To: design
Subject: Kick-off, desktop robot arm kit

We need a small servo-driven desktop robot arm, supplied as a kit. The buyer runs weekend robotics courses for children from twelve up. Each child builds one arm, programs it and takes it home. It will be knocked, stalled and badly tightened, so any broken piece must be replaceable on its own. We expect 2,000 kits a year.

What it must do:
- Lift a 9 g test piece, 10 mm across, from a desk. It grips about 15 mm above the desk and 180 mm out from the arm's turning axis, over a sweep of at least 150 degrees.
- Open its jaws to at least 45 mm at the tips, so that a beginner need not aim exactly. Open and shut is enough.
- Keep the held piece at the same tilt, within 10 degrees, wherever the arm goes. The child's program should not have to do this.
- Stand free on the desk with its load at that reach.

Limits:
- Base no larger than 160 x 110 mm.
- Mass under 250 g without controller.
- Dry indoor use.
- Assembly with cross-head screwdrivers and small pliers. No soldering, no liquid glue.

What it must fit:
- The course's controller board has the Uno R3 outline, 68.6 x 53.3 mm. Its M3 holes lie at (13.97, 2.54), (15.24, 50.8), (66.04, 7.62) and (66.04, 35.56) mm from one corner. The board mounts on the base.
- It supplies 5 V at up to 3 A in all, and 50 Hz position pulses through three-way plugs of 2.54 mm pitch.

The kit is included in the course fee, so parts and packing should cost no more than 15 euros. Processes and suppliers are open.

---

**What 9 g at 180 mm asks for**

The load is small; the arm's own weight is the problem. I allow 28 g for the gripper, 15 g for forearms and levelling links and 13 g for the upper arm, all estimates to be weighed. With 80 mm links, the shoulder then needs (28 + 9 + 15) g x 80 mm plus 13 g x 40 mm, about 0.046 N m with the upper arm level. The elbow needs (28 + 9) g x 80 mm plus 15 g x 40 mm, about 0.035 N m.

An SG90 micro servo stalls at 0.18 N m, and I count on half of that. Four weigh 36 g. Standard-size servos at about 40 g each would bring the arm to some 320 g, over the limit. Four micro servos draw 4 x 0.7 = 2.8 A stalled, inside the 3 A supply. They are also the cheapest drive with gearbox and position control built in.

**Keeping weight off the arm**

A servo at the elbow would be simplest, but moving 9 g out by 80 mm shifts the loaded arm's centre of mass outward by 9 x 80 / 204 = 3.5 mm. I estimate only 4.5 mm of margin at 200 mm reach. So both arm servos sit on the turret, one outside each side plate, with their shafts in line. The right one turns the upper arm. The left one turns a 33 mm crank, and a rod drives an equal tail on the left forearm.

A fifth servo could hold the gripper's tilt, but it takes the stall current to 3.5 A and adds cost. Two parallelograms do it instead. A rod from the right side plate holds a triangle at the elbow, and a second rod carries its attitude to the gripper, 14 degrees nose down.

The rear rod's anchor is 40 mm from the shoulder and 26 degrees above level. A level anchor would send the rod through the shoulder servo's clamp when the arm leans forward. A steeper one would come nearer to dead centre when it folds back.

**Link length and reach**

The shoulder is 59.4 mm above the desk and 14 mm ahead of the turning axis. Angles count from the rear. With the upper arm at 150 degrees and the crank at 56, the grip is 14 + 69 + 45 + 52 = 180 mm out and 14 mm above the desk. Links of 70 mm would manage that only at the forward stop, 160 degrees. With 80 mm the arm reaches 220 mm at the end of its travel.

**One sheet for every cut piece**

Moulding would need tools for 25 shapes, which 2,000 kits a year won't repay. All 25 are laser-cut from 3 mm cast acrylic. Plywood is cheap too, but holds a small screw thread less well. One thickness means one stock item, and a broken piece can be cut singly.

The sheet must be picked between 2.9 and 3.1 mm, as cast acrylic may vary by some 0.7 mm either way. Tab slots are 3.2 mm wide and tabs have 0.4 mm lead-ins. Horn screws get 1.6 mm pilot holes. The turret floor's horn seat is reamed to 7 mm. The servo plate has the size of the base plate's window and can be cut from it.

**Pivots without nuts or bushes**

Each link pivot is an M3 screw that runs in a 3.2 mm hole in one piece and forms its thread in a 2.6 mm hole in the next. The thread's grip keeps the end play set, 0.4 mm at most pivots. Nuts or bushes would add cost, and a 2.4 mm nut does not fit between layers 3.2 mm apart. Formed threads suit an arm that is built once; repeated rebuilding will wear them.

The upper arm is two 12 mm levers joined by a web, 16.8 mm apart inside. The idle lever turns on a centre support, so the servo's shaft does not hold the arm alone.

**The turning joint**

The base servo hangs shaft up under a plate on four screw posts. Its double horn is a push fit in the turret floor. At full reach the arm tilts this joint with about 0.1 N m, or some 17 N at each end of the servo's 6 mm plain journal. A separate turntable bearing would be stiffer, but costs more, so the servo carries the turret.

I estimate the arm's inertia at 200 mm at 0.0013 kg m². Reaching 200 degrees a second in 0.1 s takes 0.0013 x 35 = 0.046 N m, half of what I count on.

**Jaws from one servo**

Two fingers with 12 gear teeth of module 1.5 turn together, 18 mm apart. Putting the servo directly on one jaw's pivot would press harder, but would hang it farther forward and to one side. I keep it on the wrist axis, clamped between two plates that also trap the wrist pieces. A 40 mm crank and a 7.5 mm link pull the right finger.

At stall the link pulls 0.18 / 0.040 = 4.5 N. Each pad presses with 4.5 x 10.5 / 31 / 2 = 0.76 N, perhaps 0.4 N after friction. At a friction coefficient of 0.3, two pads then hold 0.24 N, or 0.12 N at half the stall torque, against the piece's 0.09 N. That is for parallel pads. A 10 mm piece splays each by about 9.5 degrees, and with the jaws nose down it needs about 0.12 N, so half the torque leaves no margin.

**Leads**

The servos' leads are 250 mm long and lie loose, so that the turret can swing. For the full sweep the shoulder and elbow leads each take a 150 mm extension, and the gripper's takes 300 mm.

**Building and mending**

The base comes first, then each side plate with its servo, then the turret closed round support and web. Forearms, triangle and levelling rods follow, and the gripper is built aside and hung last. Each servo is driven to its place before its horn goes on. Tabs, screws and nuts hold everything; only the feet stick, by their own backing. Collar screws stop a tenth of a turn after the collar touches the servo's ears, because the collar bends across a gap.

**Check against the brief**

- Reach and sweep: met, 180 mm out at 14 mm height, over 180 degrees.
- 9 g load: met for arm torque, 0.046 N m against 0.09. Grip not shown: the pads must be recut to lie parallel on a 10 mm piece, or faced with rubber, and then tested.
- Jaw opening: met, 56 mm at the tips.
- Constant tilt: to be tested. Play of 0.1 mm at each pin adds up to 0.3 / 9.7 + 0.4 / 8.7 = 0.077 rad, about 4.4 degrees, at the worst corner of travel, before bending.
- Standing free: to be tested. At 200 mm I estimate 4.5 mm of margin, at 220 mm under 1 mm. Unless the base is screwed down, the controller must keep within 200 mm and 200 degrees a second; the buyer, whose controller it is, has still to be asked for that.
- Base: met, 143 x 95 mm. Widening it to 110 mm is the first remedy if it tips.
- Mass: estimated at 195 g, to be weighed.
- Controller: met for holes and plugs. With all four servos stalled the current is 2.8 A of 3 A, to be measured.
- Tools: met, with a driver shank under 4 mm for the base servo's centre screw, whose axis is only 2 mm from the centre support's face.
- Single replacement: every cut piece can be unscrewed; how many rebuilds the formed threads stand is to be tested.
- Dry indoor use: met, with open, unsealed servos.
- Cost: not costed; parts and packing must be priced against the 15 euros before release. Micro servos, one sheet, laser cutting and bushless pivots serve it.

Weak spots I accept, unless marked open:
- The jaws' whole stroke takes about 11.5 degrees of servo, so they cannot be set finely.
- The pads splay as they open, so wide pieces tend to slip out.
- With the forearm fully raised, the top rod clears the right forearm by only 0.3 mm, and play may let them rub. Open: the crank should stop at -30 degrees, not -33, which gives 1.2 mm.
- The arm sags when the supply is cut.
- An overtightened collar can crack. Open, since children will overtighten: it needs packing beside the screws, just thinner than the 2.5 mm ears, which isn't in the model yet.

design.py (build123d, millimetres) builds the pieces and their assembly, and ends with product, the parts list, where each made piece names the folder of its shop programs. Its other words: bodies: what moves as one, the first standing still; joins: how the copies of a body hold; joints: a tree, each at 0 in the pose drawn; loops: pins that close a linkage; couples: gears, screws, belts and cables; cables: drawn only; order: each copy with the way it comes from, and how far; show: about six seconds of the product at work; yearly: how many are made in a year; spec: the ratings, loads, sizes and flows of such a product; drives: what moves each axis; tools: tool points with their payload. Part 1 of 2:

FILE: design.py
"""Four-servo desktop arm, laser-cut from black acrylic. The jaws point to -x; the arm's left side faces -y."""
from math import acos, atan2, cos, degrees, dist, pi, radians, sin, sqrt, tan

from build123d import *


# Sheet and fits
T = 3.0  # cast acrylic sheet, bought between 2.9 and 3.1
PLAY = 0.2  # beside each moving link, under each pivot screw's head, and in each tab's slot
SLOT = T + PLAY
RUN_D = 3.2  # an M3 screw passes or runs here
BITE_D = 2.6  # an M3 screw forms its own thread here, which grips it and keeps a pivot's end play set
CORNER_R = 3.0
LEAD_IN = 0.4  # chamfer at the tip of each tab

# M3 cross-recessed pan-head screws (ISO 7045) and nuts (ISO 4032)
M3, M3_PITCH, M3_HEAD_D, M3_HEAD_H = 3.0, 0.5, 5.6, 2.4
NUT_AF, NUT_H = 5.5, 2.4
NUT_DEPTH, NUT_SLOT_DEPTH = 4.0, 9.6  # from the plate's edge to the nut, and to the end of the screw's slot
POST_L = 20

# SG90 micro servo; heights count from the face that lies on its plate
SERVO_L, SERVO_W, SERVO_R = 22.6, 12.0, 0.8
SHAFT_OFF = 5.3  # shaft to the middle of the case
EAR_SPAN, EAR_T, EAR_HOLES, EAR_HOLE_D = 32.2, 2.5, 28.0, 2.0
SERVO_BOTTOM, SERVO_TOP, CAP_TOP, SPLINE_TOP = -18.5, 4.3, 8.8, 12.3
CAP_D, HUMP_D, HUMP_X = 11.6, 5.6, 6.0
SEAMS, SEAM_W = (-14.0, -4.0), 0.2  # between the three parts of the case
CASE_SCREWS, CASE_SCREW_HEAD = (19.6, 9.0), (2.2, 0.8)
CASE_SCREW_D, CASE_SCREW_PITCH, CASE_SCREW_L = 1.0, 0.25, 17.0
GATE_MARK = (1.6, 0.2)  # the mould's round mark in the middle of the bottom cover
LEAD_Z, CORE_D = -15.5, 1.2
SPLINE_D, SPLINE_ROOT_D, SPLINE_TEETH = 4.8, 4.3, 20
JOURNAL_L = 6.0  # the output's plain bearing in the case
SERVO_STALL, SERVO_SPEED = 0.18, 500  # N m, and degrees a second without load
SERVO_RATED = SERVO_STALL / 2  # an estimate; the servo is sold by its stall torque alone
OPENING_L, OPENING_W = SERVO_L + 2 * PLAY, SERVO_W + 2 * PLAY
LEAD_NOTCH = (1.6, 4.8)

# Horns and their screws
HORN_SEAT = 12.4  # the horn's arm bears on the driven piece at this height
HORN_HUB_D, HORN_T, HORN_L, HORN_TIP_D = 7.0, 1.4, 15.0, 4.4
HORN_HOLES, HORN_HOLE_D = (5.0, 7.0, 9.0, 14.0), 1.0  # the screw widens one more such hole, which is drawn at the screw's size
HUB_HOLE_D = HORN_HUB_D + PLAY
HUB_BORE_D = 7.0  # reamed in the turret floor: a push fit on the horn's hub, which carries the arm's tilting moment
HORN_SCREW_X, HORN_SCREW_D, HORN_SCREW_L, HORN_SCREW_PITCH, HORN_SCREW_HEAD = 11.5, 2.0, 6.0, 0.8, (4.0, 1.5)
HORN_PILOT_D = 1.6
M2, M2_PITCH, M2_HEAD, CENTRE_SCREW_L = 2.0, 0.4, (4.0, 1.6), 5.0  # ISO 7045
CENTRE_SEAT, CENTRE_RECESS_D = 0.9, 4.8

# Base
BASE_L, BASE_W, BASE_R, BASE_NOSE = 143.0, 95.0, 10.0, 41.0  # nose: front edge to the middle of the window
FOOT_D, FOOT_H, FOOT_FROM_END, FOOT_FROM_SIDE = 10.0, 3.0, 8.0, 5.5  # stick-on feet, as far out as the plate's corners allow
PLATE_SIDE, POST_PITCH = 49.0, 42.0  # the base's window has the servo plate's size
PLATE_X = -SHAFT_OFF  # middle of the window, of the servo plate and of its servo, from the base axis
UNO_HOLES = [(13.97, 2.54), (15.24, 50.8), (66.04, 7.62), (66.04, 35.56)]  # Arduino Uno R3, from the board's corner; M3 screws can hold the base down through them too
UNO_CORNER = (95.0, -35.0)  # from the middle of the window; the board lies across the base, its sockets to the left
BASE_TOP = FOOT_H + T
PLATE_Z = FOOT_H + POST_L - T

# Collar of the base and side servos
COLLAR_L, COLLAR_W, COLLAR_R, COLLAR_SCREWS = 38.0, 26.0, 10.0, 19.5

# Turret
TURRET_W, WALL_L = 48.0, 59.0
INNER_W = TURRET_W - 2 * T
FLOOR_L = 44.0
FLOOR_TABS = [(-20.0, -7.4), (12.4, 20.0)]  # a sheet's thickness clear of the cross members' slots
FLOOR_Z = PLATE_Z + HORN_SEAT - T
WALL_Z = FLOOR_Z - T
CROSS_X, CROSS_H, CROSS_TAB = 25.0, 18.6, 5.8
CROSS_Z = FLOOR_Z + CROSS_H / 2
SHOULDER_X, SHOULDER_H = -14.0, 27.0  # from the base axis and the floor's top
SHOULDER = (SHOULDER_X, FLOOR_Z + T + SHOULDER_H)
WALL_H = 46.0
RIGHT_FRONT_H, RIGHT_REAR_H, PEAK_R = 43.0, 45.5, 4.5  # the right plate's peak is an arc about the rear rod's anchor
TIE_X, TIE_HEIGHTS, TIE_SLOT = 18.5, (29.5, 34.5), (2.6, 2.2)
SUPPORT_TAB, SUPPORT_FOOT, BRIDGE = 9.8, 8.0, (15.0, 2.5)
SUPPORT_KNEE, SUPPORT_LOBE = (-5.5, 23.5), (165.0, 30.0)  # where the sloping top ends, and the arc round the pivot

# Arm
LINK = 80.0
LEVER_W, ROD_W, FOREARM_ROOT_W, BOSS_D, SPACER_D = 12.0, 8.0, 9.0, 11.5, 9.0
TAIL = 33.0  # the elbow crank and the forearm's tail
CRANK_BLEND = 8.0  # from a crank's hub into its arm
IDLE_TABS, IDLE_SCREW = [(10.0, 17.6), (65.0, 70.0)], 48.0  # along the lever, from the shoulder
DRIVEN_TABS, DRIVEN_SCREW = [(23.0, 28.2), (62.0, 70.0)], 36.0
WEB_RELIEF_END, WEB_RELIEF = 14.0, 3.3  # clears the horn and its screw, then slopes up to the first tab
WEB_WINDOWS = [(22.5, 6.6, 8.4, 1.5), (60.5, 13.0, 11.0, 2.0)]  # place, length, width, corner
REAR_ARM, REAR_ANGLE = 40.0, 26.0  # the triangle's rear hole from the elbow, and the anchor from the shoulder
FRONT_ARM, FRONT_ANGLE = 20.5, 122.0  # its front hole from the elbow, and the lug from the wrist
TRIANGLE_HUB_R, TRIANGLE_HOLLOWS = 5.0, (75.0, 65.0, 22.0)  # lower, upper and front edge

# Gripper; places count from the wrist axis in the middle of the servo
GRIP_DIP = 14.0  # the rods hold the jaws this far nose down
GRIP_W, GRIP_COLLAR_L, GRIP_NOSE = 25.0, 34.0, 27.0
GRIP_SCREWS = (27.6, 17.0)
WRIST_L, WRIST_KEY_L, WRIST_NECK_W = 12.0, 24.0, 5.6  # keys
WRIST_H = EAR_T + 2 * T
GROOVE_W, GROOVE_DEPTH = 2.0, 0.3  # engraved in collar and plate, so that the wrist screws pass between them
STUB_W, STUB_H = 2.6, 12.0  # stands up from the left wrist piece
JAW_X, MODULE, TEETH, PRESSURE_ANGLE, BACKLASH = -23.5, 1.5, 12, 20.0, 0.3
JAW_Y = MODULE * TEETH / 2
TOOTH_PHASE = 2.0  # from the idle finger to its nearest tooth
FINGER_OUT, FINGER_IN = 3.1, 4.3  # the finger's edges, from its pivot
FINGER_BEND_OUT, FINGER_BEND_IN, PAD_START, FINGER_L = 22.0, 20.4, 26.0, 36.5
FINGER_R = 0.5  # on the finger's point and bends
JAW_PIN = (10.6, (FINGER_OUT - FINGER_IN) / 2)  # the link's hole, in the middle of the driven finger; it sets the servo's stroke at 11.5 degrees, whatever the crank
GRIP_CRANK, GRIP_LINK = 40.0, 7.5  # a long crank and a short link, which pulls across the driven finger and never passes under the idle jaw

# Three-way servo plug, 2.54 mm pitch
PLUG_PITCH, PLUG_L, PLUG_W, PLUG_T = 2.54, 14.0, 7.8, 2.6

# Travel that the controller allows; the angles of upper arm and elbow crank count from the rear.
# At its end, 220 mm out, the loaded arm just stands. Unless the base is screwed down, the controller keeps the grip within 200 mm and the swing under 200 degrees a second.
BASE_TRAVEL, ARM_TRAVEL, CRANK_TRAVEL, JAW_WIDEST = (-90.0, 90.0), (40.0, 160.0), (-33.0, 87.0), 45.0
ARM_CLEAR, CRANK_CLEAR = 112.0, 12.0  # with one of the two here, the other runs from end to end

BASE_TURN, ARM_ANGLE, CRANK_ANGLE, JAW_OPEN = -11.0, 100.0, -6.0, 28.0


def polar(length, angle, start=(0, 0)):
    return start[0] + length * cos(radians(angle)), start[1] + length * sin(radians(angle))


def heading(a, b):
    return degrees(atan2(b[1] - a[1], b[0] - a[0]))


def apex(a, from_a, b, from_b):
    """The point at these distances from a and b, to the right of the line from a to b."""
    span = dist(a, b)
    return polar(from_a, heading(a, b) - degrees(acos((from_a**2 + span**2 - from_b**2) / (2 * from_a * span))), a)


# Pivots in the arm's plane (x, z)
ELBOW = polar(LINK, ARM_ANGLE, SHOULDER)
WRIST = polar(-LINK, CRANK_ANGLE, ELBOW)
CRANK_PIN, TAIL_PIN = polar(TAIL, CRANK_ANGLE, SHOULDER), polar(TAIL, CRANK_ANGLE, ELBOW)
ANCHOR, REAR_PIN = polar(REAR_ARM, REAR_ANGLE, SHOULDER), polar(REAR_ARM, REAR_ANGLE, ELBOW)
FRONT_PIN, LUG_PIN = polar(FRONT_ARM, FRONT_ANGLE, ELBOW), polar(FRONT_ARM, FRONT_ANGLE, WRIST)

# Layers across the arm: the y of each piece's left face
DRIVEN_Y = TURRET_W / 2 - HORN_SEAT
CRANK_Y = -DRIVEN_Y - T
DRIVE_ROD_Y = CRANK_Y + SLOT
IDLE_Y = DRIVE_ROD_Y + SLOT
SUPPORT_Y = IDLE_Y + SLOT
WEB_W = DRIVEN_Y - IDLE_Y - T
RIGHT_FOREARM_Y = DRIVEN_Y + SLOT
TRIANGLE_Y = INNER_W / 2
TOP_ROD_Y = RIGHT_FOREARM_Y  # a spacer at each end keeps this rod parallel to the forearms
REAR_ROD_Y = TRIANGLE_Y + SLOT
GRIP_Y = (CRANK_Y + T + RIGHT_FOREARM_Y) / 2  # the gripper's middle, halfway between the forearms
WRIST_Y = (SERVO_W + PLAY) / 2  # from there to each wrist piece

# Layers of the gripper: the z of each piece's underside
GRIP_PLATE_Z = -EAR_T / 2 - T
JAW_Z = GRIP_PLATE_Z - SLOT
GRIP_CRANK_Z = -EAR_T / 2 - HORN_SEAT
GRIP_LINK_Z = (JAW_Z + GRIP_CRANK_Z) / 2  # between jaws and crank
GRIP_SHAFT = (SHAFT_OFF, 0)


def link_pins(opening):
    """The gripper link's pins on the driven jaw and on the crank, and the crank's angle."""
    on_jaw = polar(JAW_PIN[1], 90 - opening, polar(JAW_PIN[0], 180 - opening, (JAW_X, JAW_Y)))
    on_crank = apex(on_jaw, GRIP_LINK, GRIP_SHAFT, GRIP_CRANK)
    return on_jaw, on_crank, heading(GRIP_SHAFT, on_crank) % 360


def grip_ratio(opening):
    """Servo degrees for one degree of the jaw."""
    return round(link_pins(opening - 0.5)[2] - link_pins(opening + 0.5)[2], 2)


JAW_LINK_PIN, LINK_PIN, GRIP_ANGLE = link_pins(JAW_OPEN)

# Sketches that several pieces share


def holes(diameter, *places):
    with BuildSketch() as sketch:
        with Locations(*places):
            Circle(diameter / 2)
    return sketch.sketch


def bar(start, end, start_w, end_w):
    """A link along x with round ends, which may taper."""
    lean = degrees(acos((start_w - end_w) / 2 / (end - start)))
    a, b = polar(start_w / 2, lean, (start, 0)), polar(end_w / 2, lean, (end, 0))
    with BuildSketch() as sketch:
        with BuildLine():
            Line(a, b)
            ThreePointArc(b, (end + end_w / 2, 0), (b[0], -b[1]))
            Line((b[0], -b[1]), (a[0], -a[1]))
            ThreePointArc((a[0], -a[1]), (start - start_w / 2, 0), a)
        make_face()
    return sketch.sketch


def tongue(length, width):
    """A strip whose ends stand out as tabs, each with its lead-in."""
    with BuildSketch() as sketch:
        Rectangle(length, width)
        chamfer(sketch.vertices(), LEAD_IN)
    return sketch.sketch


def tab_slots(tabs, y=0.0):
    with BuildSketch() as sketch:
        for start, end in tabs:
            with Locations(((start + end) / 2, y)):
                Rectangle(end - start + PLAY, SLOT)
    return sketch.sketch


def nut_slot(edge, angle):
    """A screw's slot with a pocket for an ISO 4032 M3 nut, running in from a point on the edge."""
    with BuildSketch() as sketch:
        with Locations(Location(edge, angle)):
            Rectangle(NUT_SLOT_DEPTH, RUN_D, align=(Align.MIN, Align.CENTER))
            with Locations((NUT_DEPTH, 0)):
                Rectangle(NUT_H + PLAY, NUT_AF + PLAY, align=(Align.MIN, Align.CENTER))
    return sketch.sketch


def horn_seat(*angles, hub_d=HUB_HOLE_D):
    """The hole for an SG90 horn's hub, and a pilot hole for the screw in each of its arms."""
    with BuildSketch() as sketch:
        Circle(hub_d / 2)
        add(holes(HORN_PILOT_D, *[polar(HORN_SCREW_X, angle) for angle in angles]))
    return sketch.sketch


def servo_seat(middle, screw_d):
    """The opening for an SG90 case, and the holes of its collar's screws."""
    with BuildSketch() as sketch:
        with Locations(middle):
            Rectangle(OPENING_L, OPENING_W)
            with GridLocations(0, COLLAR_SCREWS, 1, 2):
                Circle(screw_d / 2)
    return sketch.sketch


def lead_notch(way):
    with BuildSketch() as sketch:
        with Locations((way * OPENING_L / 2, 0)):
            Rectangle(2 * LEAD_NOTCH[0], LEAD_NOTCH[1])
    return sketch.sketch


def wall_cutouts():
    """What both side plates have; y counts from their lower edge."""
    with BuildSketch() as sketch:
        add(servo_seat((SHOULDER_X + SHAFT_OFF, SHOULDER[1] - WALL_Z), BITE_D))
        add(tab_slots(FLOOR_TABS, FLOOR_Z + T / 2 - WALL_Z))
        with Locations((-CROSS_X, CROSS_Z - WALL_Z), (CROSS_X, CROSS_Z - WALL_Z)):
            Circle(RUN_D / 2)
            with GridLocations(0, CROSS_H - CROSS_TAB, 1, 2):
                Rectangle(SLOT, CROSS_TAB + PLAY)
        with Locations(*[(TIE_X, height) for height in TIE_HEIGHTS]):
            Rectangle(*TIE_SLOT)
    return sketch.sketch


def grip_cutouts(screw_d):
    """The opening for the gripper's servo and wrist pieces, and the four clamp screws' holes."""
    with BuildSketch() as sketch:
        Rectangle(OPENING_L, OPENING_W)
        Rectangle(WRIST_L + PLAY, 2 * (WRIST_Y + T) + PLAY)
        with GridLocations(*GRIP_SCREWS, 2, 2):
            Circle(screw_d / 2)
    return sketch.sketch


def wrist_grooves():
    """Across the two rails beside the wrist pieces."""
    with BuildSketch() as sketch:
        Rectangle(GROOVE_W, GRIP_W)
        add(grip_cutouts(RUN_D), mode=Mode.SUBTRACT)
    return sketch.sketch


def wrist_block():
    with BuildSketch() as sketch:
        add(tongue(WRIST_L, WRIST_H))
        Rectangle(WRIST_KEY_L, EAR_T)
    return sketch.sketch


def jaw_outline(phase):
    """A gear of round-tipped involute teeth with a cranked finger along x; the finger closes toward -y."""
    base_r, tip_r, root_r = JAW_Y * cos(radians(PRESSURE_ANGLE)), JAW_Y + MODULE, JAW_Y - 1.25 * MODULE
    flank_r, waist_r, step = tip_r - MODULE / 4, root_r + MODULE / 2, 360 / TEETH

    def half(radius):
        """Half a tooth's angle at this radius."""
        here, pitch = acos(min(base_r / radius, 1)), radians(PRESSURE_ANGLE)
        return degrees((pi * MODULE - BACKLASH) / (4 * JAW_Y) + tan(pitch) - pitch - tan(here) + here)

    with BuildSketch() as sketch:
        with BuildLine():
            for tooth in range(TEETH):
                middle = phase + tooth * step
                rise, fall = ([polar(r, middle + way * half(r)) for r in (waist_r, base_r, JAW_Y, flank_r)] for way in (-1, 1))
                Line(*rise[:2])
                ThreePointArc(*rise[1:])
                ThreePointArc(rise[-1], polar(tip_r, middle), fall[-1])
                ThreePointArc(*fall[:0:-1])
                Line(fall[1], fall[0])
                ThreePointArc(fall[0], polar(root_r, middle + step / 2), polar(waist_r, middle + step - half(waist_r)))
        make_face()
        Polygon((0, -FINGER_IN), (FINGER_BEND_IN, -FINGER_IN), (PAD_START, -JAW_Y), (FINGER_L, -JAW_Y), (FINGER_BEND_OUT, FINGER_OUT), (0, FINGER_OUT), align=None)
        fillet(sketch.vertices().filter_by_position(Axis.X, FINGER_BEND_IN, FINGER_L), FINGER_R)
    return sketch.sketch


def spline():
    with BuildSketch() as sketch:
        Polygon(*[polar((SPLINE_ROOT_D if k % 2 else SPLINE_D) / 2, k * 180 / SPLINE_TEETH) for k in range(2 * SPLINE_TEETH)], align=None)
    return sketch.sketch


# Base


def make_base_plate():
    with BuildPart() as part:
        with BuildSketch():
            with Locations((BASE_L / 2 - BASE_NOSE, 0)):
                RectangleRounded(BASE_L, BASE_W, BASE_R)
            RectangleRounded(PLATE_SIDE, PLATE_SIDE, CORNER_R, rotation=45, mode=Mode.SUBTRACT)
            with GridLocations(POST_PITCH, POST_PITCH, 2, 2):
                Circle(RUN_D / 2, mode=Mode.SUBTRACT)
            with Locations(Location(UNO_CORNER, 90)):
                add(holes(RUN_D, *UNO_HOLES), mode=Mode.SUBTRACT)
        extrude(amount=T)
    return part.part


def make_servo_plate():
    with BuildPart() as part:
        with BuildSketch():
            RectangleRounded(PLATE_SIDE, PLATE_SIDE, CORNER_R)
            with GridLocations(POST_PITCH, POST_PITCH, 2, 2):
                Circle(BITE_D / 2, mode=Mode.SUBTRACT)
            add(servo_seat((0, 0), BITE_D), mode=Mode.SUBTRACT)
        extrude(amount=T)
    return part.part


def make_servo_collar():
    with BuildPart() as part:
        with BuildSketch():
            RectangleRounded(COLLAR_L, COLLAR_W, COLLAR_R)
            add(servo_seat((0, 0), RUN_D), mode=Mode.SUBTRACT)
            add(lead_notch(-1), mode=Mode.SUBTRACT)
        extrude(amount=T)
    return part.part


# Turret


def make_turret_floor():
    with BuildPart() as part:
        with BuildSketch():
            Rectangle(FLOOR_L, INNER_W)
            for start, end in FLOOR_TABS:
                with Locations(((start + end) / 2, 0)):
                    add(tongue(end - start, TURRET_W))
            with Locations((-FLOOR_L / 2, SUPPORT_Y + T / 2), (FLOOR_L / 2, SUPPORT_Y + T / 2)):
                Rectangle(2 * SUPPORT_FOOT + PLAY, SLOT, mode=Mode.SUBTRACT)
            add(horn_seat(90, -90, hub_d=HUB_BORE_D), mode=Mode.SUBTRACT)
        extrude(amount=T)
    return part.part


def make_left_side_plate():
    with BuildPart() as part:
        with BuildSketch():
            RectangleRounded(WALL_L, WALL_H, CORNER_R, align=(Align.CENTER, Align.MIN))
            add(wall_cutouts(), mode=Mode.SUBTRACT)
        extrude(amount=T)
    return part.part


def make_right_side_plate():
    end, anchor = WALL_L / 2, (ANCHOR[0], ANCHOR[1] - WALL_Z)
    front, rear = (-end, RIGHT_FRONT_H), (end, RIGHT_REAR_H)
    front_slope, rear_slope = (sqrt(dist(corner, anchor) ** 2 - PEAK_R**2) for corner in (front, rear))
    front_top, rear_top = apex(anchor, PEAK_R, front, front_slope), apex(rear, rear_slope, anchor, PEAK_R)
    with BuildPart() as part:
        with BuildSketch() as sketch:
            with BuildLine():
                Polyline(front_top, front, (-end, 0), (end, 0), rear, rear_top)
                RadiusArc(front_top, rear_top, PEAK_R)
            make_face()
            fillet(sketch.vertices().filter_by_position(Axis.Y, 0, RIGHT_REAR_H), CORNER_R)
            add(wall_cutouts(), mode=Mode.SUBTRACT)
            add(holes(BITE_D, anchor), mode=Mode.SUBTRACT)
        extrude(amount=T)
    return part.part


def make_cross_member():
    with BuildPart() as part:
        with BuildSketch():
            Rectangle(INNER_W, CROSS_H)
            with GridLocations(0, CROSS_H - CROSS_TAB, 1, 2):
                add(tongue(TURRET_W, CROSS_TAB))
            with Locations((SUPPORT_Y + T / 2, 0)):
                Rectangle(SLOT, SUPPORT_TAB + PLAY, mode=Mode.SUBTRACT)
            add(nut_slot((-INNER_W / 2, 0), 0), mode=Mode.SUBTRACT)
            add(nut_slot((INNER_W / 2, 0), 180), mode=Mode.SUBTRACT)
        extrude(amount=T)
    return part.part


def make_centre_support():
    """y counts from the floor's top."""
    end, top, pivot, lobe = CROSS_X - T / 2, CROSS_H - T, (SHOULDER_X, SHOULDER_H), LEVER_W / 2
    front, rear = (polar(lobe, angle, pivot) for angle in SUPPORT_LOBE)
    with BuildPart() as part:
        with BuildSketch():
            with BuildLine():
                Polyline(front, (-end, top), (-end, 0), (end, 0), (end, top), SUPPORT_KNEE, rear)
                ThreePointArc(rear, polar(lobe, 90, pivot), front)
            make_face()
            with Locations((0, CROSS_H / 2 - T)):
                add(tongue(2 * CROSS_X + T, SUPPORT_TAB))
            with GridLocations(FLOOR_L - SUPPORT_FOOT, 0, 2, 1):
                add(tongue(SUPPORT_FOOT, 2 * T))
            Rectangle(*BRIDGE, align=(Align.CENTER, Align.MIN), mode=Mode.SUBTRACT)  # spans the base horn
            add(holes(RUN_D, pivot), mode=Mode.SUBTRACT)
        extrude(amount=T)
    return part.part


# Arm


def make_driven_lever():
    with BuildPart() as part:
        with BuildSketch():
            add(bar(0, LINK, LEVER_W, LEVER_W))
            add(horn_seat(0), mode=Mode.SUBTRACT)
            add(tab_slots(DRIVEN_TABS), mode=Mode.SUBTRACT)
            add(holes(RUN_D, (DRIVEN_SCREW, 0)), mode=Mode.SUBTRACT)
            add(holes(BITE_D, (LINK, 0)), mode=Mode.SUBTRACT)
        extrude(amount=T)
    return part.part


def make_idle_lever():
    with BuildPart() as part:
        with BuildSketch():
            add(bar(0, LINK, LEVER_W, LEVER_W))
            add(tab_slots(IDLE_TABS), mode=Mode.SUBTRACT)
            add(holes(RUN_D, (IDLE_SCREW, 0)), mode=Mode.SUBTRACT)
            add(holes(BITE_D, (0, 0), (LINK, 0)), mode=Mode.SUBTRACT)
        extrude(amount=T)
    return part.part


def make_web():
    """x runs from the shoulder; the idle lever lies on y = 0."""
    start, end, step = IDLE_TABS[0][0], IDLE_TABS[-1][1], DRIVEN_TABS[0][0]
    with BuildPart() as part:
        with BuildSketch():
            Polygon((start, 0), (end, 0), (end, WEB_W), (step, WEB_W), (WEB_RELIEF_END, WEB_W - WEB_RELIEF), (start, WEB_W - WEB_RELIEF), align=None)
            for tabs, y in ((IDLE_TABS, 0), (DRIVEN_TABS, WEB_W)):
                for a, b in tabs:
                    with Locations(((a + b) / 2, y)):
                        add(tongue(b - a, 2 * T))
            for x, length, width, corner in WEB_WINDOWS:
                with Locations((x, WEB_W / 2)):
                    RectangleRounded(length, width, corner, mode=Mode.SUBTRACT)
            add(nut_slot((IDLE_SCREW, 0), 90), mode=Mode.SUBTRACT)
            add(nut_slot((DRIVEN_SCREW, WEB_W), -90), mode=Mode.SUBTRACT)
        extrude(amount=T)
    return part.part


def crank(length, pin_d):
    with BuildPart() as part:
        with BuildSketch() as sketch:
            add(bar(0, length, ROD_W, ROD_W))
            Circle(LEVER_W / 2)
            fillet(sketch.vertices().filter_by_position(Axis.X, 1, LEVER_W / 2), CRANK_BLEND)
            add(horn_seat(0), mode=Mode.SUBTRACT)
            add(holes(pin_d, (length, 0)), mode=Mode.SUBTRACT)
        extrude(amount=T)
    return part.part


def link(length, root_w=ROD_W, root_d=RUN_D):
    with BuildPart() as part:
        with BuildSketch():
            add(bar(0, length, root_w, ROD_W))
            add(holes(root_d, (0, 0)), mode=Mode.SUBTRACT)
            add(holes(RUN_D, (length, 0)), mode=Mode.SUBTRACT)
        extrude(amount=T)
    return part.part


def make_elbow_crank():
    return crank(TAIL, BITE_D)


def make_rod():
    return link(LINK)


def make_right_forearm():
    return link(LINK, FOREARM_ROOT_W)


def make_left_forearm():
    with BuildPart() as part:
        with BuildSketch() as sketch:
            add(bar(-LINK, 0, ROD_W, FOREARM_ROOT_W))
            add(bar(0, TAIL, FOREARM_ROOT_W, ROD_W))
            Circle(BOSS_D / 2)
            fillet([v for v in sketch.vertices() if 1 < abs(v.X) < BOSS_D / 2], BOSS_D / 2)
            add(holes(RUN_D, (-LINK, 0), (0, 0)), mode=Mode.SUBTRACT)
            add(holes(BITE_D, (TAIL, 0)), mode=Mode.SUBTRACT)
        extrude(amount=T)
    return part.part


def make_triangle():
    """Three eyes joined by hollow edges that touch them."""
    rear, front = polar(REAR_ARM, REAR_ANGLE), polar(FRONT_ARM, FRONT_ANGLE)
    eyes = [((0, 0), TRIANGLE_HUB_R), (rear, ROD_W / 2), (front, ROD_W / 2)]
    edges = list(zip(eyes, eyes[1:] + eyes[:1], TRIANGLE_HOLLOWS))
    centres = [apex(a, ra + hollow, b, rb + hollow) for (a, ra), (b, rb), hollow in edges]
    with BuildPart() as part:
        with BuildSketch():
            with BuildLine():
                for ((a, ra), (b, rb), hollow), centre, following in zip(edges, centres, centres[1:] + centres[:1]):
                    start, end = heading(b, centre), heading(b, following)
                    RadiusArc(polar(ra, heading(a, centre), a), polar(rb, start, b), hollow)
                    CenterArc(b, rb, start, (end - start) % 360)
            make_face()
            add(holes(RUN_D, (0, 0)), mode=Mode.SUBTRACT)
            add(holes(BITE_D, rear, front), mode=Mode.SUBTRACT)
        extrude(amount=T)
    return part.part


def make_spacer():
    with BuildPart() as part:
        with BuildSketch():
            Circle(SPACER_D / 2)
            Circle(RUN_D / 2, mode=Mode.SUBTRACT)
        extrude(amount=T)
    return part.part


# Gripper


def make_gripper_collar():
    with BuildPart() as part:
        with BuildSketch():
            RectangleRounded(GRIP_COLLAR_L, GRIP_W, CORNER_R)
            add(grip_cutouts(RUN_D), mode=Mode.SUBTRACT)
            add(lead_notch(1), mode=Mode.SUBTRACT)
        extrude(amount=T)
        with BuildSketch(Plane.XY.offset(T)):
            add(wrist_grooves())
        extrude(amount=-GROOVE_DEPTH, mode=Mode.SUBTRACT)
    return part.part


def make_gripper_plate():
    with BuildPart() as part:
        with BuildSketch():
            with Locations((-GRIP_NOSE, 0)):
                RectangleRounded(GRIP_NOSE + GRIP_COLLAR_L / 2, GRIP_W, CORNER_R, align=(Align.MIN, Align.CENTER))
            add(grip_cutouts(BITE_D), mode=Mode.SUBTRACT)
            add(holes(RUN_D, (JAW_X, -JAW_Y), (JAW_X, JAW_Y)), mode=Mode.SUBTRACT)
        extrude(amount=T)
        with BuildSketch(Plane.XY.offset(T)):
            add(wrist_grooves())
        extrude(amount=-GROOVE_DEPTH, mode=Mode.SUBTRACT)
    return part.part


def make_left_wrist():
    with BuildPart() as part:
        with BuildSketch():
            add(wrist_block())
            Rectangle(STUB_W, STUB_H, align=(Align.CENTER, Align.MIN))
            Circle(BITE_D / 2, mode=Mode.SUBTRACT)
        extrude(amount=T)
    return part.part


def make_right_wrist():
    angle = FRONT_ANGLE - GRIP_DIP
    lug = polar(FRONT_ARM, angle)
    with BuildPart() as part:
        with BuildSketch():
            add(wrist_block())
            Rectangle(FRONT_ARM, WRIST_NECK_W, rotation=angle, align=(Align.MIN, Align.CENTER))
            add(holes(SPACER_D, lug))
            add(holes(BITE_D, (0, 0), lug), mode=Mode.SUBTRACT)
        extrude(amount=T)
    return part.part


def make_driven_jaw():
    with BuildPart() as part:
        with BuildSketch():
            add(jaw_outline(TOOTH_PHASE + 180 / TEETH))
            add(holes(BITE_D, (0, 0), JAW_PIN), mode=Mode.SUBTRACT)
        extrude(amount=T)
    return part.part


def make_idle_jaw():
    with BuildPart() as part:
        with BuildSketch():
            add(jaw_outline(TOOTH_PHASE))
            Circle(BITE_D / 2, mode=Mode.SUBTRACT)
        extrude(amount=T)
    return part.part


def make_gripper_crank():
    return crank(GRIP_CRANK, RUN_D)


def make_gripper_link():
    return link(GRIP_LINK, root_d=BITE_D)


# Bought pieces


def cross_recess(z, span):
    """The cross of a screw's head, which narrows downward from z."""
    with BuildPart() as part:
        for plane in (Plane.XZ, Plane.YZ):
            with BuildSketch(plane):
                Polygon((-span / 2, z), (-span / 6, z - span / 2), (span / 6, z - span / 2), (span / 2, z), align=None)
            extrude(amount=span / 8, both=True)
    return part.part


def pan_screw(d, length, head_d, head_h, point):
    with BuildPart() as part:
        with BuildSketch(Plane.XZ):
            with BuildLine():
                rim = Polyline((0, head_h), (0, -length), (d / 2 - point / 2, -length), (d / 2, point - length), (d / 2, 0), (head_d / 2, 0), (head_d / 2, 0.45 * head_h))
                crown = RadiusArc(rim @ 1, (0.28 * head_d, head_h), -0.6 * head_h)
                Line(crown @ 1, (0, head_h))
            make_face()
        revolve(axis=Axis.Z)
        add(cross_recess(head_h, 0.55 * head_d), mode=Mode.SUBTRACT)
    return part.part


def make_m3_screw(length):
    return pan_screw(M3, length, M3_HEAD_D, M3_HEAD_H, M3_PITCH)


def make_horn_screw():
    return pan_screw(HORN_SCREW_D, HORN_SCREW_L, *HORN_SCREW_HEAD, 2 * HORN_SCREW_PITCH)


def make_centre_screw():
    return pan_screw(M2, CENTRE_SCREW_L, *M2_HEAD, M2_PITCH)


def make_case_screw():
    return pan_screw(CASE_SCREW_D, CASE_SCREW_L, *CASE_SCREW_HEAD, CASE_SCREW_D / 2)


def make_nut():
    with BuildPart() as part:
        with BuildSketch():
            RegularPolygon(NUT_AF / 2, 6, major_radius=False)
            Circle(M3 / 2, mode=Mode.SUBTRACT)
        extrude(amount=NUT_H)
        with BuildSketch(Plane.XZ):
            flat, bevel = NUT_AF / 2, NUT_H / 2
            Polygon((0, 0), (flat, 0), (flat + bevel / tan(radians(38)), bevel), (flat, NUT_H), (0, NUT_H), align=None)
        revolve(axis=Axis.Z, mode=Mode.INTERSECT)
    return part.part


def make_foot():
    with BuildPart() as part:
        Cylinder(FOOT_D / 2, FOOT_H, align=(Align.CENTER, Align.CENTER, Align.MAX))
    return part.part


def make_servo_case():
    """The shaft is the z axis, and the lead leaves toward -x."""
    middle = (SHAFT_OFF, 0)
    with BuildPart() as part:
        with BuildSketch(Plane.XY.offset(SERVO_BOTTOM)):
            with Locations(middle):
                RectangleRounded(SERVO_L, SERVO_W, SERVO_R)
        extrude(amount=SERVO_TOP - SERVO_BOTTOM)
        # Ears with their slit holes
        with BuildSketch(Plane.XY.offset(-EAR_T)):
            with Locations(middle):
                RectangleRounded(EAR_SPAN, SERVO_W, SERVO_R)
                with GridLocations(EAR_HOLES, 0, 2, 1):
                    Circle(EAR_HOLE_D / 2, mode=Mode.SUBTRACT)
                with GridLocations(EAR_SPAN, 0, 2, 1):
                    Rectangle(EAR_SPAN - EAR_HOLES, EAR_HOLE_D / 2, mode=Mode.SUBTRACT)
        extrude(amount=EAR_T)
        # Cap over the output gear and the gear pin
        with BuildSketch(Plane.XY.offset(SERVO_TOP)):
            Circle(CAP_D / 2)
            with Locations((HUMP_X / 2, 0)):
                SlotCenterToCenter(HUMP_X, HUMP_D)
        extrude(amount=CAP_TOP - SERVO_TOP)
        with Locations((0, 0, CAP_TOP)):
            Hole(SPLINE_D / 2 + 0.05, JOURNAL_L)
        # Seams of the case
        for z in SEAMS:
            with BuildSketch(Plane.XY.offset(z)):
                with Locations(middle):
                    Rectangle(SERVO_L + 1, SERVO_W + 1)
                    RectangleRounded(SERVO_L - 2 * SEAM_W, SERVO_W - 2 * SEAM_W, SERVO_R - SEAM_W, mode=Mode.SUBTRACT)
            extrude(amount=SEAM_W, mode=Mode.SUBTRACT)
        # Seats of the four case screws
        with Locations(Pos(*middle, SERVO_BOTTOM) * Rot(180, 0, 0)), GridLocations(*CASE_SCREWS, 2, 2):
            CounterBoreHole(CASE_SCREW_D / 2, (CASE_SCREW_HEAD[0] + PLAY) / 2, CASE_SCREW_HEAD[1], CASE_SCREW_L + 2)
        with Locations(Pos(*middle, SERVO_BOTTOM) * Rot(180, 0, 0)):
            Hole(GATE_MARK[0] / 2, GATE_MARK[1])
        # Mouth of the lead
        with BuildSketch(Plane.YZ.offset(SHAFT_OFF - SERVO_L / 2)):
            with Locations((0, LEAD_Z)):
                SlotOverall(3 * CORE_D + PLAY, CORE_D + PLAY)
        extrude(amount=CORE_D, mode=Mode.SUBTRACT)
    return part.part


def make_servo_output():
    with BuildPart() as part:
        with Locations((0, 0, CAP_TOP)):
            Cylinder(SPLINE_D / 2, JOURNAL_L - 0.05, align=(Align.CENTER, Align.CENTER, Align.MAX))
        with BuildSketch(Plane.XY.offset(CAP_TOP)):
            add(spline())
        extrude(amount=SPLINE_TOP - CAP_TOP)
        with Locations((0, 0, SPLINE_TOP)):
            Hole(M2 / 2, CENTRE_SCREW_L + 1)
    return part.part


def horn(*angles):
    """At the height at which it sits on the servo."""
    with BuildPart() as part:
        with BuildSketch(Plane.XY.offset(HORN_SEAT)):
            for angle in angles:
                add(bar(0, HORN_L, HORN_HUB_D - 1, HORN_TIP_D), rotation=angle)
                add(holes(HORN_HOLE_D, *[polar(x, angle) for x in HORN_HOLES]), mode=Mode.SUBTRACT)
                add(holes(HORN_SCREW_D, polar(HORN_SCREW_X, angle)), mode=Mode.SUBTRACT)
        extrude(amount=HORN_T)
        with BuildSketch(Plane.XY.offset(HORN_SEAT - T)):
            Circle(HORN_HUB_D / 2)
        extrude(amount=T + HORN_T)
        with BuildSketch(Plane.XY.offset(SPLINE_TOP)):
            add(spline())
        extrude(amount=-T, mode=Mode.SUBTRACT)
        with Locations((0, 0, HORN_SEAT + HORN_T)):
            CounterBoreHole((M2 + PLAY) / 2, CENTRE_RECESS_D / 2, HORN_SEAT + HORN_T - SPLINE_TOP - CENTRE_SEAT)
    return part.part


def make_single_horn():
    return horn(0)


def make_double_horn():
    return horn(0, 180)


def make_servo_plug():
    """The lead enters at x = 0."""
    with BuildPart() as part:
        Box(PLUG_L, PLUG_W, PLUG_T, align=(Align.MIN, Align.CENTER, Align.MIN))
        for x, mouth, depth in ((0, 1.8, 2), (PLUG_L, 1.0, -6)):
            with BuildSketch(Plane.YZ.offset(x)):
                with Locations((0, PLUG_T / 2)), GridLocations(PLUG_PITCH, 0, 3, 1):
                    Rectangle(mouth, mouth)
            extrude(amount=depth, mode=Mode.SUBTRACT)
        # Windows of the contacts' latches
        with BuildSketch(Plane.XY.offset(PLUG_T)):
            with Locations((0.6 * PLUG_L, 0)), GridLocations(0, PLUG_PITCH, 1, 3):
                Rectangle(4, 1.6)
        extrude(amount=-0.5, mode=Mode.SUBTRACT)
    return part.part


# Places

TURRET = Rot(0, 0, BASE_TURN)
FLIP = Rot(180, 0, 0)


def from_left(point, y, angle=0.0):
    """A frame on a pivot of the arm, with its z to the left."""
    return TURRET * Pos(point[0], y, point[1]) * Rot(90, 0, 0) * Rot(0, 0, angle)


def from_right(point, y, angle=0.0):
    return from_left(point, y, angle) * FLIP


def upright(point, y, angle=0.0):
    """A flat piece in the layer that starts at y."""
    return from_left(point, y + T, angle)

GRIPPER = TURRET * Pos(WRIST[0], GRIP_Y, WRIST[1]) * Rot(0, -GRIP_DIP, 0)
WEB = TURRET * Pos(SHOULDER[0], IDLE_Y + T, SHOULDER[1]) * Rot(0, -ARM_ANGLE, 0)
POSTS = [(PLATE_X + x * POST_PITCH / 2, y * POST_PITCH / 2) for x in (-1, 1) for y in (-1, 1)]
FEET = [(PLATE_X - BASE_NOSE + x, y * (BASE_W / 2 - FOOT_FROM_SIDE)) for x in (FOOT_FROM_END, BASE_L - FOOT_FROM_END) for y in (-1, 1)]

# Base, shoulder, elbow and gripper servo, and their outputs
SERVOS = [
    Pos(0, 0, PLATE_Z) * Rot(0, 0, 180),
    from_left(SHOULDER, TURRET_W / 2),
    from_right(SHOULDER, -TURRET_W / 2),
    GRIPPER * Pos(*GRIP_SHAFT, -EAR_T / 2) * Rot(0, 180, 0),
]
OUTPUTS = [servo * Rot(0, 0, angle) for servo, angle in zip(SERVOS, (BASE_TURN - 90, ARM_ANGLE, -CRANK_ANGLE, 180 - GRIP_ANGLE))]
COLLARS = [servo * Pos(SHAFT_OFF, 0, -EAR_T - T) for servo in SERVOS[:3]]

# Screws that draw a plate onto a nut slot: turret left, turret right, idle lever, driven lever
SLOT_SCREWS = [
    *[from_left((x, CROSS_Z), -TURRET_W / 2) for x in (-CROSS_X, CROSS_X)],
    *[from_right((x, CROSS_Z), TURRET_W / 2) for x in (-CROSS_X, CROSS_X)],
    from_left(polar(IDLE_SCREW, ARM_ANGLE, SHOULDER), IDLE_Y, ARM_ANGLE - 90),
    from_right(polar(DRIVEN_SCREW, ARM_ANGLE, SHOULDER), DRIVEN_Y + T, ARM_ANGLE - 90),
]
PLUGS = [Pos(x, y, 0) * Rot(0, 0, angle) for x, y, angle in ((114, 64, 50), (120, 24, -100), (92, 74, 55), (166, 63, -12))]

if __name__ == "__main__":
    rod, spacer, collar, cross_member = make_rod(), make_spacer(), make_servo_collar(), make_cross_member()
    servo_case, servo_output, case_screw, single_horn = make_servo_case(), make_servo_output(), make_case_screw(), make_single_horn()
    screw = {length: make_m3_screw(length) for length in (6, 8, 10, 12, POST_L)}
    nut, foot, plug, horn_screw, centre_screw = make_nut(), make_foot(), make_servo_plug(), make_horn_screw(), make_centre_screw()
    assembly = Compound(children=[
        Pos(PLATE_X, 0, FOOT_H) * make_base_plate(),  # Base plate-1
        *[Pos(x, y, FOOT_H) * foot for x, y in FEET],  # Foot
        Pos(PLATE_X, 0, PLATE_Z) * make_servo_plate(),  # Servo plate-1
        *[Pos(x, y, FOOT_H) * FLIP * screw[POST_L] for x, y in POSTS],  # Post screw
        *[Pos(x, y, BASE_TOP) * nut for x, y in POSTS],  # Nut
        *[place * servo_case for place in SERVOS],  # Servo case
        *[place * servo_output for place in OUTPUTS],  # Servo output
        *[servo * Pos(SHAFT_OFF, 0, SERVO_BOTTOM + CASE_SCREW_HEAD[1]) * place * FLIP * case_screw for servo in SERVOS for place in GridLocations(*CASE_SCREWS, 2, 2)],  # Case screw
        *[place * collar for place in COLLARS],  # Servo collar
        *[place * Pos(0, y * COLLAR_SCREWS / 2) * FLIP * screw[8] for place in COLLARS for y in (-1, 1)],  # Screw M3x8
        OUTPUTS[0] * make_double_horn(),  # Double horn-1
        *[place * single_horn for place in OUTPUTS[1:]],  # Single horn
        *[place * Pos(0, 0, SPLINE_TOP + CENTRE_SEAT) * centre_screw for place in OUTPUTS],  # Centre screw
        *[place * Pos(HORN_SCREW_X, 0, HORN_SEAT + HORN_T) * horn_screw for place in [*OUTPUTS, OUTPUTS[0] * Rot(0, 0, 180)]],  # Horn screw
        TURRET * Pos(0, 0, FLOOR_Z) * make_turret_floor(),  # Turret floor-1
        upright((0, WALL_Z), -TURRET_W / 2) * make_left_side_plate(),  # Left side plate-1
        upright((0, WALL_Z), INNER_W / 2) * make_right_side_plate(),  # Right side plate-1
        *[TURRET * Plane.YZ.location * Pos(0, CROSS_Z, x - T / 2) * cross_member for x in (-CROSS_X, CROSS_X)],  # Cross member
        upright((0, FLOOR_Z + T), SUPPORT_Y) * make_centre_support(),  # Centre support-1
        *[place * screw[12] for place in SLOT_SCREWS],  # Slot screw
        *[place * Pos(0, 0, -T - NUT_DEPTH - NUT_H) * nut for place in SLOT_SCREWS],  # Nut
        upright(SHOULDER, DRIVEN_Y, ARM_ANGLE) * make_driven_lever(),  # Driven lever-1
        upright(SHOULDER, IDLE_Y, ARM_ANGLE) * make_idle_lever(),  # Idle lever-1
        WEB * Pos(0, 0, -T / 2) * make_web(),  # Web-1
        from_right(SHOULDER, SUPPORT_Y + SLOT) * screw[6],  # Screw M3x6-1
        upright(SHOULDER, CRANK_Y, CRANK_ANGLE) * make_elbow_crank(),  # Elbow crank-1
        upright(CRANK_PIN, DRIVE_ROD_Y, ARM_ANGLE) * rod,  # Rod-1
        from_right(CRANK_PIN, DRIVE_ROD_Y + SLOT) * screw[6],  # Screw M3x6-2
        upright(ELBOW, CRANK_Y, CRANK_ANGLE) * make_left_forearm(),  # Left forearm-1
        from_right(TAIL_PIN, DRIVE_ROD_Y + SLOT) * screw[6],  # Screw M3x6-3
        upright(ELBOW, IDLE_Y - T) * spacer,  # Spacer-1
        from_left(ELBOW, CRANK_Y - PLAY) * screw[10],  # Screw M3x10-1
        upright(ELBOW, RIGHT_FOREARM_Y, CRANK_ANGLE + 180) * make_right_forearm(),  # Right forearm-1
        upright(ELBOW, TRIANGLE_Y - T) * spacer,  # Spacer-2
        upright(ELBOW, TRIANGLE_Y) * make_triangle(),  # Triangle-1
        from_right(ELBOW, TRIANGLE_Y + SLOT) * screw[12],  # Screw M3x12-1
        upright(ANCHOR, REAR_ROD_Y, ARM_ANGLE) * rod,  # Rod-2
        from_right(ANCHOR, REAR_ROD_Y + SLOT) * screw[6],  # Screw M3x6-4
        from_right(REAR_PIN, REAR_ROD_Y + SLOT) * screw[6],  # Screw M3x6-5
        upright(LUG_PIN, TOP_ROD_Y, CRANK_ANGLE) * rod,  # Rod-3
        upright(FRONT_PIN, TRIANGLE_Y - T) * spacer,  # Spacer-3
        from_left(FRONT_PIN, TOP_ROD_Y - PLAY) * screw[10],  # Screw M3x10-4
        upright(LUG_PIN, TOP_ROD_Y - SLOT) * spacer,  # Spacer-4
        from_right(LUG_PIN, TOP_ROD_Y + SLOT) * screw[10],  # Screw M3x10-5
        from_left(WRIST, CRANK_Y - PLAY) * screw[10],  # Screw M3x10-2
        from_right(WRIST, RIGHT_FOREARM_Y + SLOT) * screw[10],  # Screw M3x10-3
        upright(WRIST, GRIP_Y - WRIST_Y - T, GRIP_DIP) * make_left_wrist(),  # Left wrist-1
        upright(WRIST, GRIP_Y + WRIST_Y, GRIP_DIP) * make_right_wrist(),  # Right wrist-1
        GRIPPER * Pos(0, 0, WRIST_H / 2) * FLIP * make_gripper_collar(),  # Gripper collar-1
        GRIPPER * Pos(0, 0, GRIP_PLATE_Z) * make_gripper_plate(),  # Gripper plate-1
        *[GRIPPER * Pos(0, 0, WRIST_H / 2) * place * screw[8] for place in GridLocations(*GRIP_SCREWS, 2, 2)],  # Screw M3x8
        GRIPPER * Pos(JAW_X, JAW_Y, JAW_Z + T) * Rot(0, 0, 180 - JAW_OPEN) * FLIP * make_driven_jaw(),  # Driven jaw-1
        GRIPPER * Pos(JAW_X, -JAW_Y, JAW_Z) * Rot(0, 0, 180 + JAW_OPEN) * make_idle_jaw(),  # Idle jaw-1
        *[GRIPPER * Pos(JAW_X, y, GRIP_PLATE_Z + SLOT) * screw[6] for y in (JAW_Y, -JAW_Y)],  # Screw M3x6
        GRIPPER * Pos(*GRIP_SHAFT, GRIP_CRANK_Z) * Rot(0, 0, GRIP_ANGLE) * make_gripper_crank(),  # Gripper crank-1
        GRIPPER * Pos(*LINK_PIN, GRIP_LINK_Z) * Rot(0, 0, heading(LINK_PIN, JAW_LINK_PIN)) * make_gripper_link(),  # Gripper link-1
        GRIPPER * Pos(*LINK_PIN, GRIP_LINK_Z - SLOT) * FLIP * screw[6],  # Screw M3x6-8
        GRIPPER * Pos(*JAW_LINK_PIN, JAW_Z - SLOT) * FLIP * screw[6],  # Screw M3x6-9
        *[place * plug for place in PLUGS],  # Servo plug
    ])


def spot(frame, x=0.0, y=0.0, z=0.0):
    return list((frame * Pos(x, y, z)).position)


def way(frame, x, y, z):
    return list(Vector(spot(frame, x, y, z)) - frame.position)


def copies(name, *numbers):
    return [f"{name}-{number}" for number in numbers]


def servo_body(number):
    return [f"Servo case-{number}", *copies("Case screw", *range(4 * number - 3, 4 * number + 1))]


def pivot(point, y):
    return {"at": spot(from_left(point, y)), "axis": RIGHT}


def grip_pivot(point, z):
    return {"at": spot(GRIPPER, *point, z), "axis": GRIP_UP}


def hinge(name, on, moves, where, **more):
    return {"name": name, "type": "hinge", "on": on, "moves": moves, **where, **more}


def drive(joint, number, torque=1.0, speed=1.0):
    return {"joint": joint, "by": [f"Servo case-{number}", f"Servo output-{number}"],
            "rated": SERVO_RATED * torque, "peak": SERVO_STALL * torque, "speed": round(SERVO_SPEED * speed), "brake": False}


def put(names, side=None, travel=20):
    return {"put": [names] if isinstance(names, str) else names, **({"from": side, "travel": travel} if side else {})}


def thread(d, pitch, start, end, male=True, at=(0, 0)):
    return {"male": male, "d": d, "pitch": pitch, "from": [*at, start], "to": [*at, end]}


def bought_screw(name, d, pitch, length):
    """A screw that is driven into an untapped hole in the acrylic."""
    return {"bought": name, "material": "steel", "finish": "zinc steel", "threads": [thread(d, -pitch, 0, -length)]}


def lead(number, body, route):
    """The three cores of a servo's flat lead, side by side from its case to its plug."""
    servo, plug = SERVOS[number], PLUGS[number]
    stations = [(body, spot(servo, SHAFT_OFF - SERVO_L / 2, 0, LEAD_Z))]
    stations += [(on, point if on == "frame" else spot(TURRET, *point)) for on, *point in route]
    stations += [("frame", spot(plug, -PLUG_L, 0, PLUG_T / 2 + CORE_D)), ("frame", spot(plug, 0, 0, PLUG_T / 2))]
    points = [Vector(point) for _, point in stations]
    ways = [Vector(way(servo, -1, 0, 0)), *[((b - a).normalized() + (c - b).normalized()).normalized() for a, b, c in zip(points, points[1:], points[2:])], Vector(way(plug, 1, 0, 0))]
    steps = [Vector(way(servo, 0, CORE_D, 0))]
    for along in ways[1:-1]:
        steps.append((steps[-1] - along * steps[-1].dot(along)).normalized() * CORE_D)
    spread = Vector(way(plug, 0, PLUG_PITCH, 0))
    steps.append(spread if spread.dot(steps[-1]) > 0 else -spread)
    return [{"d": CORE_D, "finish": finish, "through": [[on, list(point + step * side), list(along)] for (on, _), point, step, along in zip(stations, points, steps, ways)]}
            for side, finish in ((-1, "#5a3424 plastic"), (0, "#d8281c plastic"), (1, "#f58a2a plastic"))]


UP, DOWN = [0, 0, 1], [0, 0, -1]
RIGHT, LEFT, FRONT, REAR = way(TURRET, 0, 1, 0), way(TURRET, 0, -1, 0), way(TURRET, -1, 0, 0), way(TURRET, 1, 0, 0)
GRIP_UP, GRIP_DOWN = way(GRIPPER, 0, 0, 1), way(GRIPPER, 0, 0, -1)
CUT_PIECES = [
    "Base plate", "Servo plate", "Servo collar", "Turret floor", "Left side plate", "Right side plate", "Cross member", "Centre support",
    "Driven lever", "Idle lever", "Web", "Elbow crank", "Rod", "Left forearm", "Right forearm", "Triangle", "Spacer",
    "Gripper collar", "Gripper plate", "Left wrist", "Right wrist", "Driven jaw", "Idle jaw", "Gripper crank", "Gripper link",
]
# The leads lie loose. Three swing with the turret as far as its right side, and hang in a slack bight from there; points on the moving bodies are in the turret's frame
BASE_LEAD = [("frame", 17, 0, 7), ("frame", 34, -6, 12), ("frame", 62, -24, 14), ("frame", 92, -20, 16), ("frame", 106, 4, 16), ("frame", 101, 27, 13), ("frame", 99, 43, 10)]
SHOULDER_LEAD = [("turret", -31, 42, 58), ("turret", -33, 52, 51), ("turret", -22, 58, 37), ("turret", -4, 54, 28), ("turret", 14, 62, 23),
                 ("frame", 48, 70, 18), ("frame", 76, 56, 18), ("frame", 102, 57, 14), ("frame", 122, 51, 7)]
ELBOW_LEAD = [("turret", -32, -36, 61), ("turret", -47, -31, 62), ("turret", -60, -35, 53), ("turret", -64, -33, 41), ("turret", -58, -20, 32), ("turret", -46, 2, 24),
              ("turret", -33, 27, 19), ("turret", -10, 43, 17), ("turret", 10, 45, 16), ("turret", 22, 55, 14), ("frame", 50, 65, 6), ("frame", 70, 58, 4)]
GRIPPER_LEAD = [("gripper", -88, 4, 164), ("top rod", -68, 10, 165), ("top rod", -54, 18, 164), ("top rod", -43, 28, 156), ("triangle", -30, 34, 137), ("upper arm", -16, 38, 109),
                ("turret", 14, 54, 68), ("frame", 56, 68, 36), ("frame", 90, 68, 22), ("frame", 126, 72, 9)]
SERVO = "SG90 micro servo 5 V 0.7 A, 0.18 N m, with gearbox, potentiometer and driver board"

product = {
    "name": "Acrylic four-servo desktop robot arm",
    "yearly": 2000,
    "pieces": {
        **{name: {"folder": name.lower().replace(" ", "_"), "material": "acrylic", "finish": "black plastic"} for name in CUT_PIECES},
        "Servo case": {"bought": SERVO, "material": "PC", "finish": "#1c34c8 plastic", "grams": 8.1,
                       "threads": [thread(CASE_SCREW_D, CASE_SCREW_PITCH, SEAMS[0], SERVO_BOTTOM + CASE_SCREW_L + 2, male=False, at=(SHAFT_OFF + place.position.X, place.position.Y))
                                   for place in GridLocations(*CASE_SCREWS, 2, 2)]},
        "Case screw": {"bought": SERVO, "material": "steel", "finish": "zinc steel", "grams": 0.1, "threads": [thread(CASE_SCREW_D, CASE_SCREW_PITCH, 0, -CASE_SCREW_L)]},
        "Servo output": {"bought": SERVO, "material": "acetal (POM)", "finish": "white plastic", "grams": 0.5,
                         "threads": [thread(M2, M2_PITCH, SPLINE_TOP, SPLINE_TOP - CENTRE_SCREW_L - 1, male=False)]},
        "Single horn": {"bought": "SG90 horn, one arm, 20-tooth spline", "material": "PA6", "finish": "white plastic", "grams": 0.2},
        "Double horn": {"bought": "SG90 horn, two arms, 20-tooth spline", "material": "PA6", "finish": "white plastic", "grams": 0.3},
        "Centre screw": {"bought": "ISO7045 M2x5"},
        "Horn screw": bought_screw("pointed horn screw 2 x 6", HORN_SCREW_D, HORN_SCREW_PITCH, HORN_SCREW_L),
        **{f"Screw M3x{length}": bought_screw(f"cross pan-head machine screw M3 x {length}", M3, M3_PITCH, length) for length in (6, 8, 10, 12)},
        "Slot screw": {"bought": "ISO7045 M3x12"},
        "Post screw": {**bought_screw(f"cross pan-head machine screw M3 x {POST_L}", M3, M3_PITCH, POST_L),
                       "threads": [thread(M3, M3_PITCH, 0, T - POST_L), thread(M3, -M3_PITCH, T - POST_L, -POST_L)]},
        "Nut": {"bought": "ISO4032 M3"},
        "Foot": {"bought": "FOOT 10x3"},
        "Servo plug": {"bought": "three-way servo plug for the 5 V supply and the pulse, 2.54 mm pitch, 3 A", "material": "PA6", "finish": "black plastic", "grams": 0.4},
    },
    "bodies": {
        "frame": ["Base plate-1"],
        "turret": ["Turret floor-1", "Left side plate-1", "Right side plate-1", "Centre support-1", *copies("Cross member", 1, 2), "Servo output-1", "Double horn-1",
                   "Centre screw-1", *copies("Horn screw", 1, 5), *servo_body(2), *servo_body(3), *copies("Servo collar", 2, 3), *copies("Screw M3x8", 3, 4, 5, 6),
                   *copies("Slot screw", 1, 2, 3, 4), *copies("Nut", 5, 6, 7, 8), "Screw M3x6-4"],
        "upper arm": ["Driven lever-1", "Idle lever-1", "Web-1", "Servo output-2", "Single horn-1", "Centre screw-2", "Horn screw-2", *copies("Slot screw", 5, 6), "Screw M3x12-1",
                      *copies("Nut", 9, 10), "Screw M3x6-1", "Screw M3x10-1", *copies("Spacer", 1, 2)],
        "elbow crank": ["Elbow crank-1", "Servo output-3", "Single horn-2", "Centre screw-3", "Horn screw-3", "Screw M3x6-2"],
        "drive rod": ["Rod-1"],
        "left forearm": ["Left forearm-1", "Screw M3x6-3"],
        "right forearm": ["Right forearm-1"],
        "triangle": ["Triangle-1", "Screw M3x6-5", "Screw M3x10-4", "Spacer-3"],
        "rear rod": ["Rod-2"],
        "top rod": ["Rod-3"],
        "gripper": ["Gripper plate-1", "Gripper collar-1", "Left wrist-1", "Right wrist-1", *servo_body(4), *copies("Screw M3x8", 7, 8, 9, 10),
                    *copies("Screw M3x10", 2, 3, 5), "Spacer-4"],
        "gripper crank": ["Gripper crank-1", "Servo output-4", "Single horn-3", "Centre screw-4", "Horn screw-4"],
        "gripper link": ["Gripper link-1", "Screw M3x6-8"],
        "driven jaw": ["Driven jaw-1", *copies("Screw M3x6", 6, 9)],
        "idle jaw": ["Idle jaw-1", "Screw M3x6-7"],
    },
    "joins": [[foot_copy, "Base plate-1", "glue"] for foot_copy in copies("Foot", 1, 2, 3, 4)],  # by their own adhesive backing
    "joints": [
        hinge("base", "frame", "turret", {"at": [0, 0, PLATE_Z + CAP_TOP], "axis": UP}, range=[end - BASE_TURN for end in BASE_TRAVEL]),
        # Shoulder and elbow limit each other: the controller keeps the arm 25 to 150 degrees ahead of the crank, and the links off turret and table.
        hinge("shoulder", "turret", "upper arm", pivot(SHOULDER, DRIVEN_Y), range=sorted(ARM_ANGLE - end for end in ARM_TRAVEL), after={"elbow servo": CRANK_ANGLE - CRANK_CLEAR}),
        hinge("elbow servo", "turret", "elbow crank", pivot(SHOULDER, -DRIVEN_Y), range=sorted(CRANK_ANGLE - end for end in CRANK_TRAVEL), after={"shoulder": ARM_ANGLE - ARM_CLEAR}),
        hinge("elbow", "upper arm", "left forearm", pivot(ELBOW, DRIVE_ROD_Y)),
        hinge("crank pin", "elbow crank", "drive rod", pivot(CRANK_PIN, DRIVE_ROD_Y)),
        hinge("right elbow", "upper arm", "right forearm", pivot(ELBOW, RIGHT_FOREARM_Y)),
        hinge("triangle pivot", "upper arm", "triangle", pivot(ELBOW, TRIANGLE_Y)),
        hinge("anchor pin", "turret", "rear rod", pivot(ANCHOR, REAR_ROD_Y)),
        hinge("front pin", "triangle", "top rod", pivot(FRONT_PIN, TRIANGLE_Y)),
        hinge("wrist", "left forearm", "gripper", pivot(WRIST, CRANK_Y + T)),
        hinge("gripper servo", "gripper", "gripper crank", grip_pivot(GRIP_SHAFT, GRIP_CRANK_Z + T)),
        hinge("link pin", "gripper crank", "gripper link", grip_pivot(LINK_PIN, GRIP_LINK_Z)),
        hinge("grip", "gripper", "driven jaw", grip_pivot((JAW_X, JAW_Y), GRIP_PLATE_Z), range=[JAW_OPEN - JAW_WIDEST, JAW_OPEN]),
        hinge("left jaw", "gripper", "idle jaw", grip_pivot((JAW_X, -JAW_Y), GRIP_PLATE_Z)),
    ],
    "loops": [
        {"between": ["drive rod", "left forearm"], **pivot(TAIL_PIN, DRIVE_ROD_Y)},
        {"between": ["rear rod", "triangle"], **pivot(REAR_PIN, REAR_ROD_Y)},
        {"between": ["top rod", "gripper"], **pivot(LUG_PIN, TOP_ROD_Y)},
        {"between": ["right forearm", "gripper"], **pivot(WRIST, RIGHT_FOREARM_Y)},
        {"between": ["gripper link", "driven jaw"], **grip_pivot(JAW_LINK_PIN, JAW_Z)},
    ],
    "couples": [{"follows": "left jaw", "drive": "grip", "ratio": -1, "between": ["Idle jaw-1", "Driven jaw-1"]}],
    "drives": [
        drive("base", 1), drive("shoulder", 2), drive("elbow servo", 3),
        drive("grip", 4, torque=grip_ratio(JAW_WIDEST), speed=1 / max(grip_ratio(opening) for opening in range(round(JAW_WIDEST)))),
    ],
    "tools": [{"on": "Gripper plate-1", "at": spot(GRIPPER, JAW_X - (PAD_START + FINGER_L) / 2, 0, JAW_Z + T / 2), "payload_kg": 0.009}],
    # Supply: one 5 V rail of 3 A from the buyer's controller, which is not part of the kit; cutting it stops all four drives.
    # Base, shoulder, elbow and gripper servo each hold their motor, driver board and potentiometer, and take 0.7 A at stall.
    # Each has its own lead of 26 AWG to its plug: brown ground, red +5 V, orange 50 Hz position pulse. There are no brakes or other sensors.
    # The leads are 250 mm long. For the base's whole travel, shoulder and elbow have a 150 mm extension each, and the gripper one of 300 mm.
    "cables": [*lead(0, "frame", BASE_LEAD), *lead(1, "turret", SHOULDER_LEAD), *lead(2, "turret", ELBOW_LEAD), *lead(3, "gripper", GRIPPER_LEAD)],
    # Each servo is driven to its place before its horn goes on, and its zero is trimmed in the controller.
    # Collar screws are run in until the collar meets the ears, and a tenth of a turn more (8 N each); their formed threads keep that setting.
    "order": [
        {"group": "base servo", "steps": [
            put("Servo plate-1"), put([*servo_body(1), "Servo output-1"], DOWN), put("Servo collar-1", DOWN), put(copies("Screw M3x8", 1, 2), DOWN)]},
        put("Base plate-1"), put(copies("Foot", 1, 2, 3, 4), DOWN), put(copies("Post screw", 1, 2, 3, 4), DOWN, 25), put(copies("Nut", 1, 2, 3, 4), UP),
        put("@base servo", UP, 30),
        {"group": "right side", "steps": [
            put("Right side plate-1"), put([*servo_body(2), "Servo output-2"], RIGHT), put("Servo collar-2", RIGHT), put(copies("Screw M3x8", 3, 4), RIGHT),
            {"group": "driven lever", "steps": [put("Driven lever-1"), put("Single horn-1", LEFT), put("Horn screw-2", LEFT)]},
            put("@driven lever", LEFT), put("Centre screw-2", LEFT)]},
        {"group": "left side", "steps": [
            put("Left side plate-1"), put([*servo_body(3), "Servo output-3"], LEFT), put("Servo collar-3", LEFT), put(copies("Screw M3x8", 5, 6), LEFT),
            {"group": "crank", "steps": [
                put("Elbow crank-1"), put("Single horn-2", RIGHT), put("Horn screw-3", RIGHT), put("Rod-1", RIGHT), put("Screw M3x6-2", RIGHT)]},
            put("@crank", RIGHT), put("Centre screw-3", RIGHT)]},
